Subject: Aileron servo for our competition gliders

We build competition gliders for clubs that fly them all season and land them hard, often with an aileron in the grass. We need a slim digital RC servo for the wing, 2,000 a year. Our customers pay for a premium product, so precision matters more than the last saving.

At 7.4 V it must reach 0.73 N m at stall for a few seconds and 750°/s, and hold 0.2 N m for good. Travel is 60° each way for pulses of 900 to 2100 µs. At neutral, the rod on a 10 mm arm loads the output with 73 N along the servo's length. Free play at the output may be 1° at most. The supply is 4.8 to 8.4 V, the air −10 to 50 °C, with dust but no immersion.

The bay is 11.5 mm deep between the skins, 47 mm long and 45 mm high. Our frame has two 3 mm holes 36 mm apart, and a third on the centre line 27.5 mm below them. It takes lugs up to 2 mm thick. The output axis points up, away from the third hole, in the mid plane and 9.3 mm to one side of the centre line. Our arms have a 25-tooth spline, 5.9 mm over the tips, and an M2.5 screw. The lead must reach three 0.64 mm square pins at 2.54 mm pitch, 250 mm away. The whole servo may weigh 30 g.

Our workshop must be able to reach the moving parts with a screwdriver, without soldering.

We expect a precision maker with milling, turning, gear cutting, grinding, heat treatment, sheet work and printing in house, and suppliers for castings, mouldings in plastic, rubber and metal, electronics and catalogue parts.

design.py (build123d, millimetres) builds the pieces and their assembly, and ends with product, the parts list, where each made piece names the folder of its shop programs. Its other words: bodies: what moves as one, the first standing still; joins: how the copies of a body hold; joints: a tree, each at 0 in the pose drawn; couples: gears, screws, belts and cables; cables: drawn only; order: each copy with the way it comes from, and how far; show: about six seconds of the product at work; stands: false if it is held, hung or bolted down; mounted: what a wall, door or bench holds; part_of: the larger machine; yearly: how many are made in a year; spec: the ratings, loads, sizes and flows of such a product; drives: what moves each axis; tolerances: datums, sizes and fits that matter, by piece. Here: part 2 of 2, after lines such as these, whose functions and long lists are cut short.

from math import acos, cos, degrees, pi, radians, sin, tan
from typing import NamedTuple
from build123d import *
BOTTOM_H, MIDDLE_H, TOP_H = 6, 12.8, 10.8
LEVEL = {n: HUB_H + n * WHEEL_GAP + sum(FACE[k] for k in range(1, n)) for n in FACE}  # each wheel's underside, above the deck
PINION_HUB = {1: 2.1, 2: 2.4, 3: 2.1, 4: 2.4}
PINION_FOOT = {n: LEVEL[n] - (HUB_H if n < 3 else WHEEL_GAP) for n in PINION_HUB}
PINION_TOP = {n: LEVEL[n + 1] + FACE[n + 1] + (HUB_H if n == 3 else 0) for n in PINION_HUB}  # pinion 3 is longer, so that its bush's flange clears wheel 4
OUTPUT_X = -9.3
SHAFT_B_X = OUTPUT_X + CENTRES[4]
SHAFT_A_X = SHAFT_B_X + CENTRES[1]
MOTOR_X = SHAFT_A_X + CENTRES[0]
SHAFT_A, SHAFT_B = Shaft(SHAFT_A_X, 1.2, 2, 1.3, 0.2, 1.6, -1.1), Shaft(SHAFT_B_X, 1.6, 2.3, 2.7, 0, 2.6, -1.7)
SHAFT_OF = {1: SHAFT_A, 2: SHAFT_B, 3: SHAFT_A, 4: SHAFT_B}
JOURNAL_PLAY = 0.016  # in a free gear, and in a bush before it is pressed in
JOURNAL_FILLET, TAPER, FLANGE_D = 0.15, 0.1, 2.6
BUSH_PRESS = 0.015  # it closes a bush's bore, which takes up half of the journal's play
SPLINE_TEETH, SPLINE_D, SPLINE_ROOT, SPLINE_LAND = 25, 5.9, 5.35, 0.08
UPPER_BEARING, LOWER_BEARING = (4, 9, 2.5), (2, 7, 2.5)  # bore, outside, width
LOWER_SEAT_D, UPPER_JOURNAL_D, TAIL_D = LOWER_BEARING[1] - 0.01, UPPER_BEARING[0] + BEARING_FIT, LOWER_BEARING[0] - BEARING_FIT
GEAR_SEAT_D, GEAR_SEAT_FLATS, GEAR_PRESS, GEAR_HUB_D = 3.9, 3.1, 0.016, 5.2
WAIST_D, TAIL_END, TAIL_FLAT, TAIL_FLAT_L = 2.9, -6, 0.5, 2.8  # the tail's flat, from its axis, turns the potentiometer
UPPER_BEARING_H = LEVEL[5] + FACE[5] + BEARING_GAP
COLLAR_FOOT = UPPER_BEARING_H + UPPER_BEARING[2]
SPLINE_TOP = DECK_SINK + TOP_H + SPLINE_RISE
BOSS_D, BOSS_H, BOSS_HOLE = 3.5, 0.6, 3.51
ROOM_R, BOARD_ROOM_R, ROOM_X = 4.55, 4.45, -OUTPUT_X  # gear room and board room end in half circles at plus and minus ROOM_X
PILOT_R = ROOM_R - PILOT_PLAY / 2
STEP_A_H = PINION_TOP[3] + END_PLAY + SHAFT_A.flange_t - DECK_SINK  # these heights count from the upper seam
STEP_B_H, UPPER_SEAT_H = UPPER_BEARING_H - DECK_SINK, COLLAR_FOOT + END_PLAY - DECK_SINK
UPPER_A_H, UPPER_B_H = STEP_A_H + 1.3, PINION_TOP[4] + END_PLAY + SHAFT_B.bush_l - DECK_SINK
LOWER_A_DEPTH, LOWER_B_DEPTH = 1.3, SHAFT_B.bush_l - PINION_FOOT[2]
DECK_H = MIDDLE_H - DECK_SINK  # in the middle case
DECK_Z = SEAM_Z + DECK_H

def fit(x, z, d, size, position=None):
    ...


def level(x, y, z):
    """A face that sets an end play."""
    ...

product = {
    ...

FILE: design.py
    # All seats, pilots and floors of one case are cut in one set-up with its seam face, and are masked for anodising
    "tolerances": {
        "Middle case": {"general": "ISO 2768-fH", "datums": [[0, ROOM_R + 0.2, MIDDLE_H], [-ROOM_X - PILOT_R, 0, MIDDLE_H + 0.2]], "features": [
            fit(-ROOM_X, MIDDLE_H + 0.2, 2 * PILOT_R, "h7"),
            fit(ROOM_X, MIDDLE_H + 0.2, 2 * PILOT_R, "h7", 0.02),
            fit(OUTPUT_X, DECK_H - 1, LOWER_SEAT_D, "H6", 0.02),
            *[fit(shaft.x, DECK_H - 0.6, shaft.seat, "H6", 0.02) for shaft in (SHAFT_A, SHAFT_B)],
            fit(MOTOR_X, DECK_H - 0.6, BOSS_HOLE, "H7", 0.02),
            level(SHAFT_A_X, 2, DECK_H),
            level(SHAFT_B_X, SHAFT_B.seat / 2 - TAPER, DECK_H - LOWER_B_DEPTH),
            level(OUTPUT_X, LOWER_SEAT_D / 2 - TAPER, DECK_H - LOWER_BEARING[2])]},
        "Top case": {"general": "ISO 2768-fH", "datums": [[0, ROOM_R + 0.2, 0], [-ROOM_X - ROOM_R, 0, 1]], "features": [
            fit(-ROOM_X, 1, 2 * ROOM_R, "H7"),
            fit(ROOM_X, 1, 2 * ROOM_R, "H7", 0.02),
            fit(OUTPUT_X, STEP_B_H + 1, UPPER_BEARING[1], "H6", 0.02),
            *[fit(shaft.x, z + 0.6, shaft.seat, "H6", 0.02) for shaft, z in ((SHAFT_A, STEP_A_H), (SHAFT_B, STEP_B_H))],
            level(SHAFT_A_X, 2, STEP_A_H),
            level(SHAFT_B_X, SHAFT_B.seat / 2 - TAPER, UPPER_B_H),
            level(OUTPUT_X, UPPER_BEARING[1] / 2 - 0.5, UPPER_SEAT_H)]},
        "Output shaft": {"general": "ISO 2768-fH", "features": [
            *[fit(0, z, d, "h5") for z, d in ((-1, TAIL_D), (LEVEL[5] + 1, GEAR_SEAT_D + GEAR_PRESS), (UPPER_BEARING_H + 1, UPPER_JOURNAL_D))],
            level(0, WAIST_D / 2 - TAPER, 0), level(0, SPLINE_D / 2 - 0.5, COLLAR_FOOT)]},
        "Output gear": {"general": "ISO 2768-fH", "features": [fit(0, 1, GEAR_SEAT_D, [0, 0.01])]},
        **{f"Pinion {n}": {"general": "ISO 2768-fH", "features": [
            fit(0, 0.5, SHAFT_OF[n].bore, "H7", 0.02),
            *[level(0, PINION_HUB[n] / 2 - TAPER, z) for z in (0, PINION_TOP[n] - PINION_FOOT[n])]]} for n in (1, 2)},
        **{f"Pinion {n}": {"general": "ISO 2768-fH", "features": [
            *[fit(0, z, SHAFT_OF[n].bore - JOURNAL_PLAY, "h5") for z in (-1, PINION_TOP[n] - PINION_FOOT[n] + 0.6)],
            *[level(0, PINION_HUB[n] / 2 - TAPER, z) for z in (0, PINION_TOP[n] - PINION_FOOT[n])]]} for n in (3, 4)},
        **{f"Bush {k}": {"general": "ISO 2768-fH", "features": [
            fit(0, -0.6, shaft.bore, "H6", 0.02), fit(0, -0.6, shaft.seat + BUSH_PRESS, "js6"),
            level(0, shaft.seat / 2 - TAPER, 0), level(0, *seating)]}
           for k, shaft, seating in (("A", SHAFT_A, (FLANGE_D / 2 - TAPER, -SHAFT_A.flange_t)), ("B", SHAFT_B, (SHAFT_B.bore / 2 + TAPER, -SHAFT_B.bush_l)))},
    },
    "stands": False,
    "mounted": ["Top case-1", "Bottom case-1"],
    "part_of": "model glider wing",
    "spec": {"grams": 24, "volts": 7.4, "celsius": [-10, 50], "mates": [["Output shaft-1", "M2.5"], ["Top case-1", "holes 36"]],
             "loads": [{"joint": "output", "newton_metres": 0.73},
                       {"on": "Output shaft-1", "newtons": 73, "way": [-1, 0, 0], "at": [OUTPUT_X, 0, DECK_Z + SPLINE_TOP - 1.5]}]},  # the rod on a 10 mm arm
}
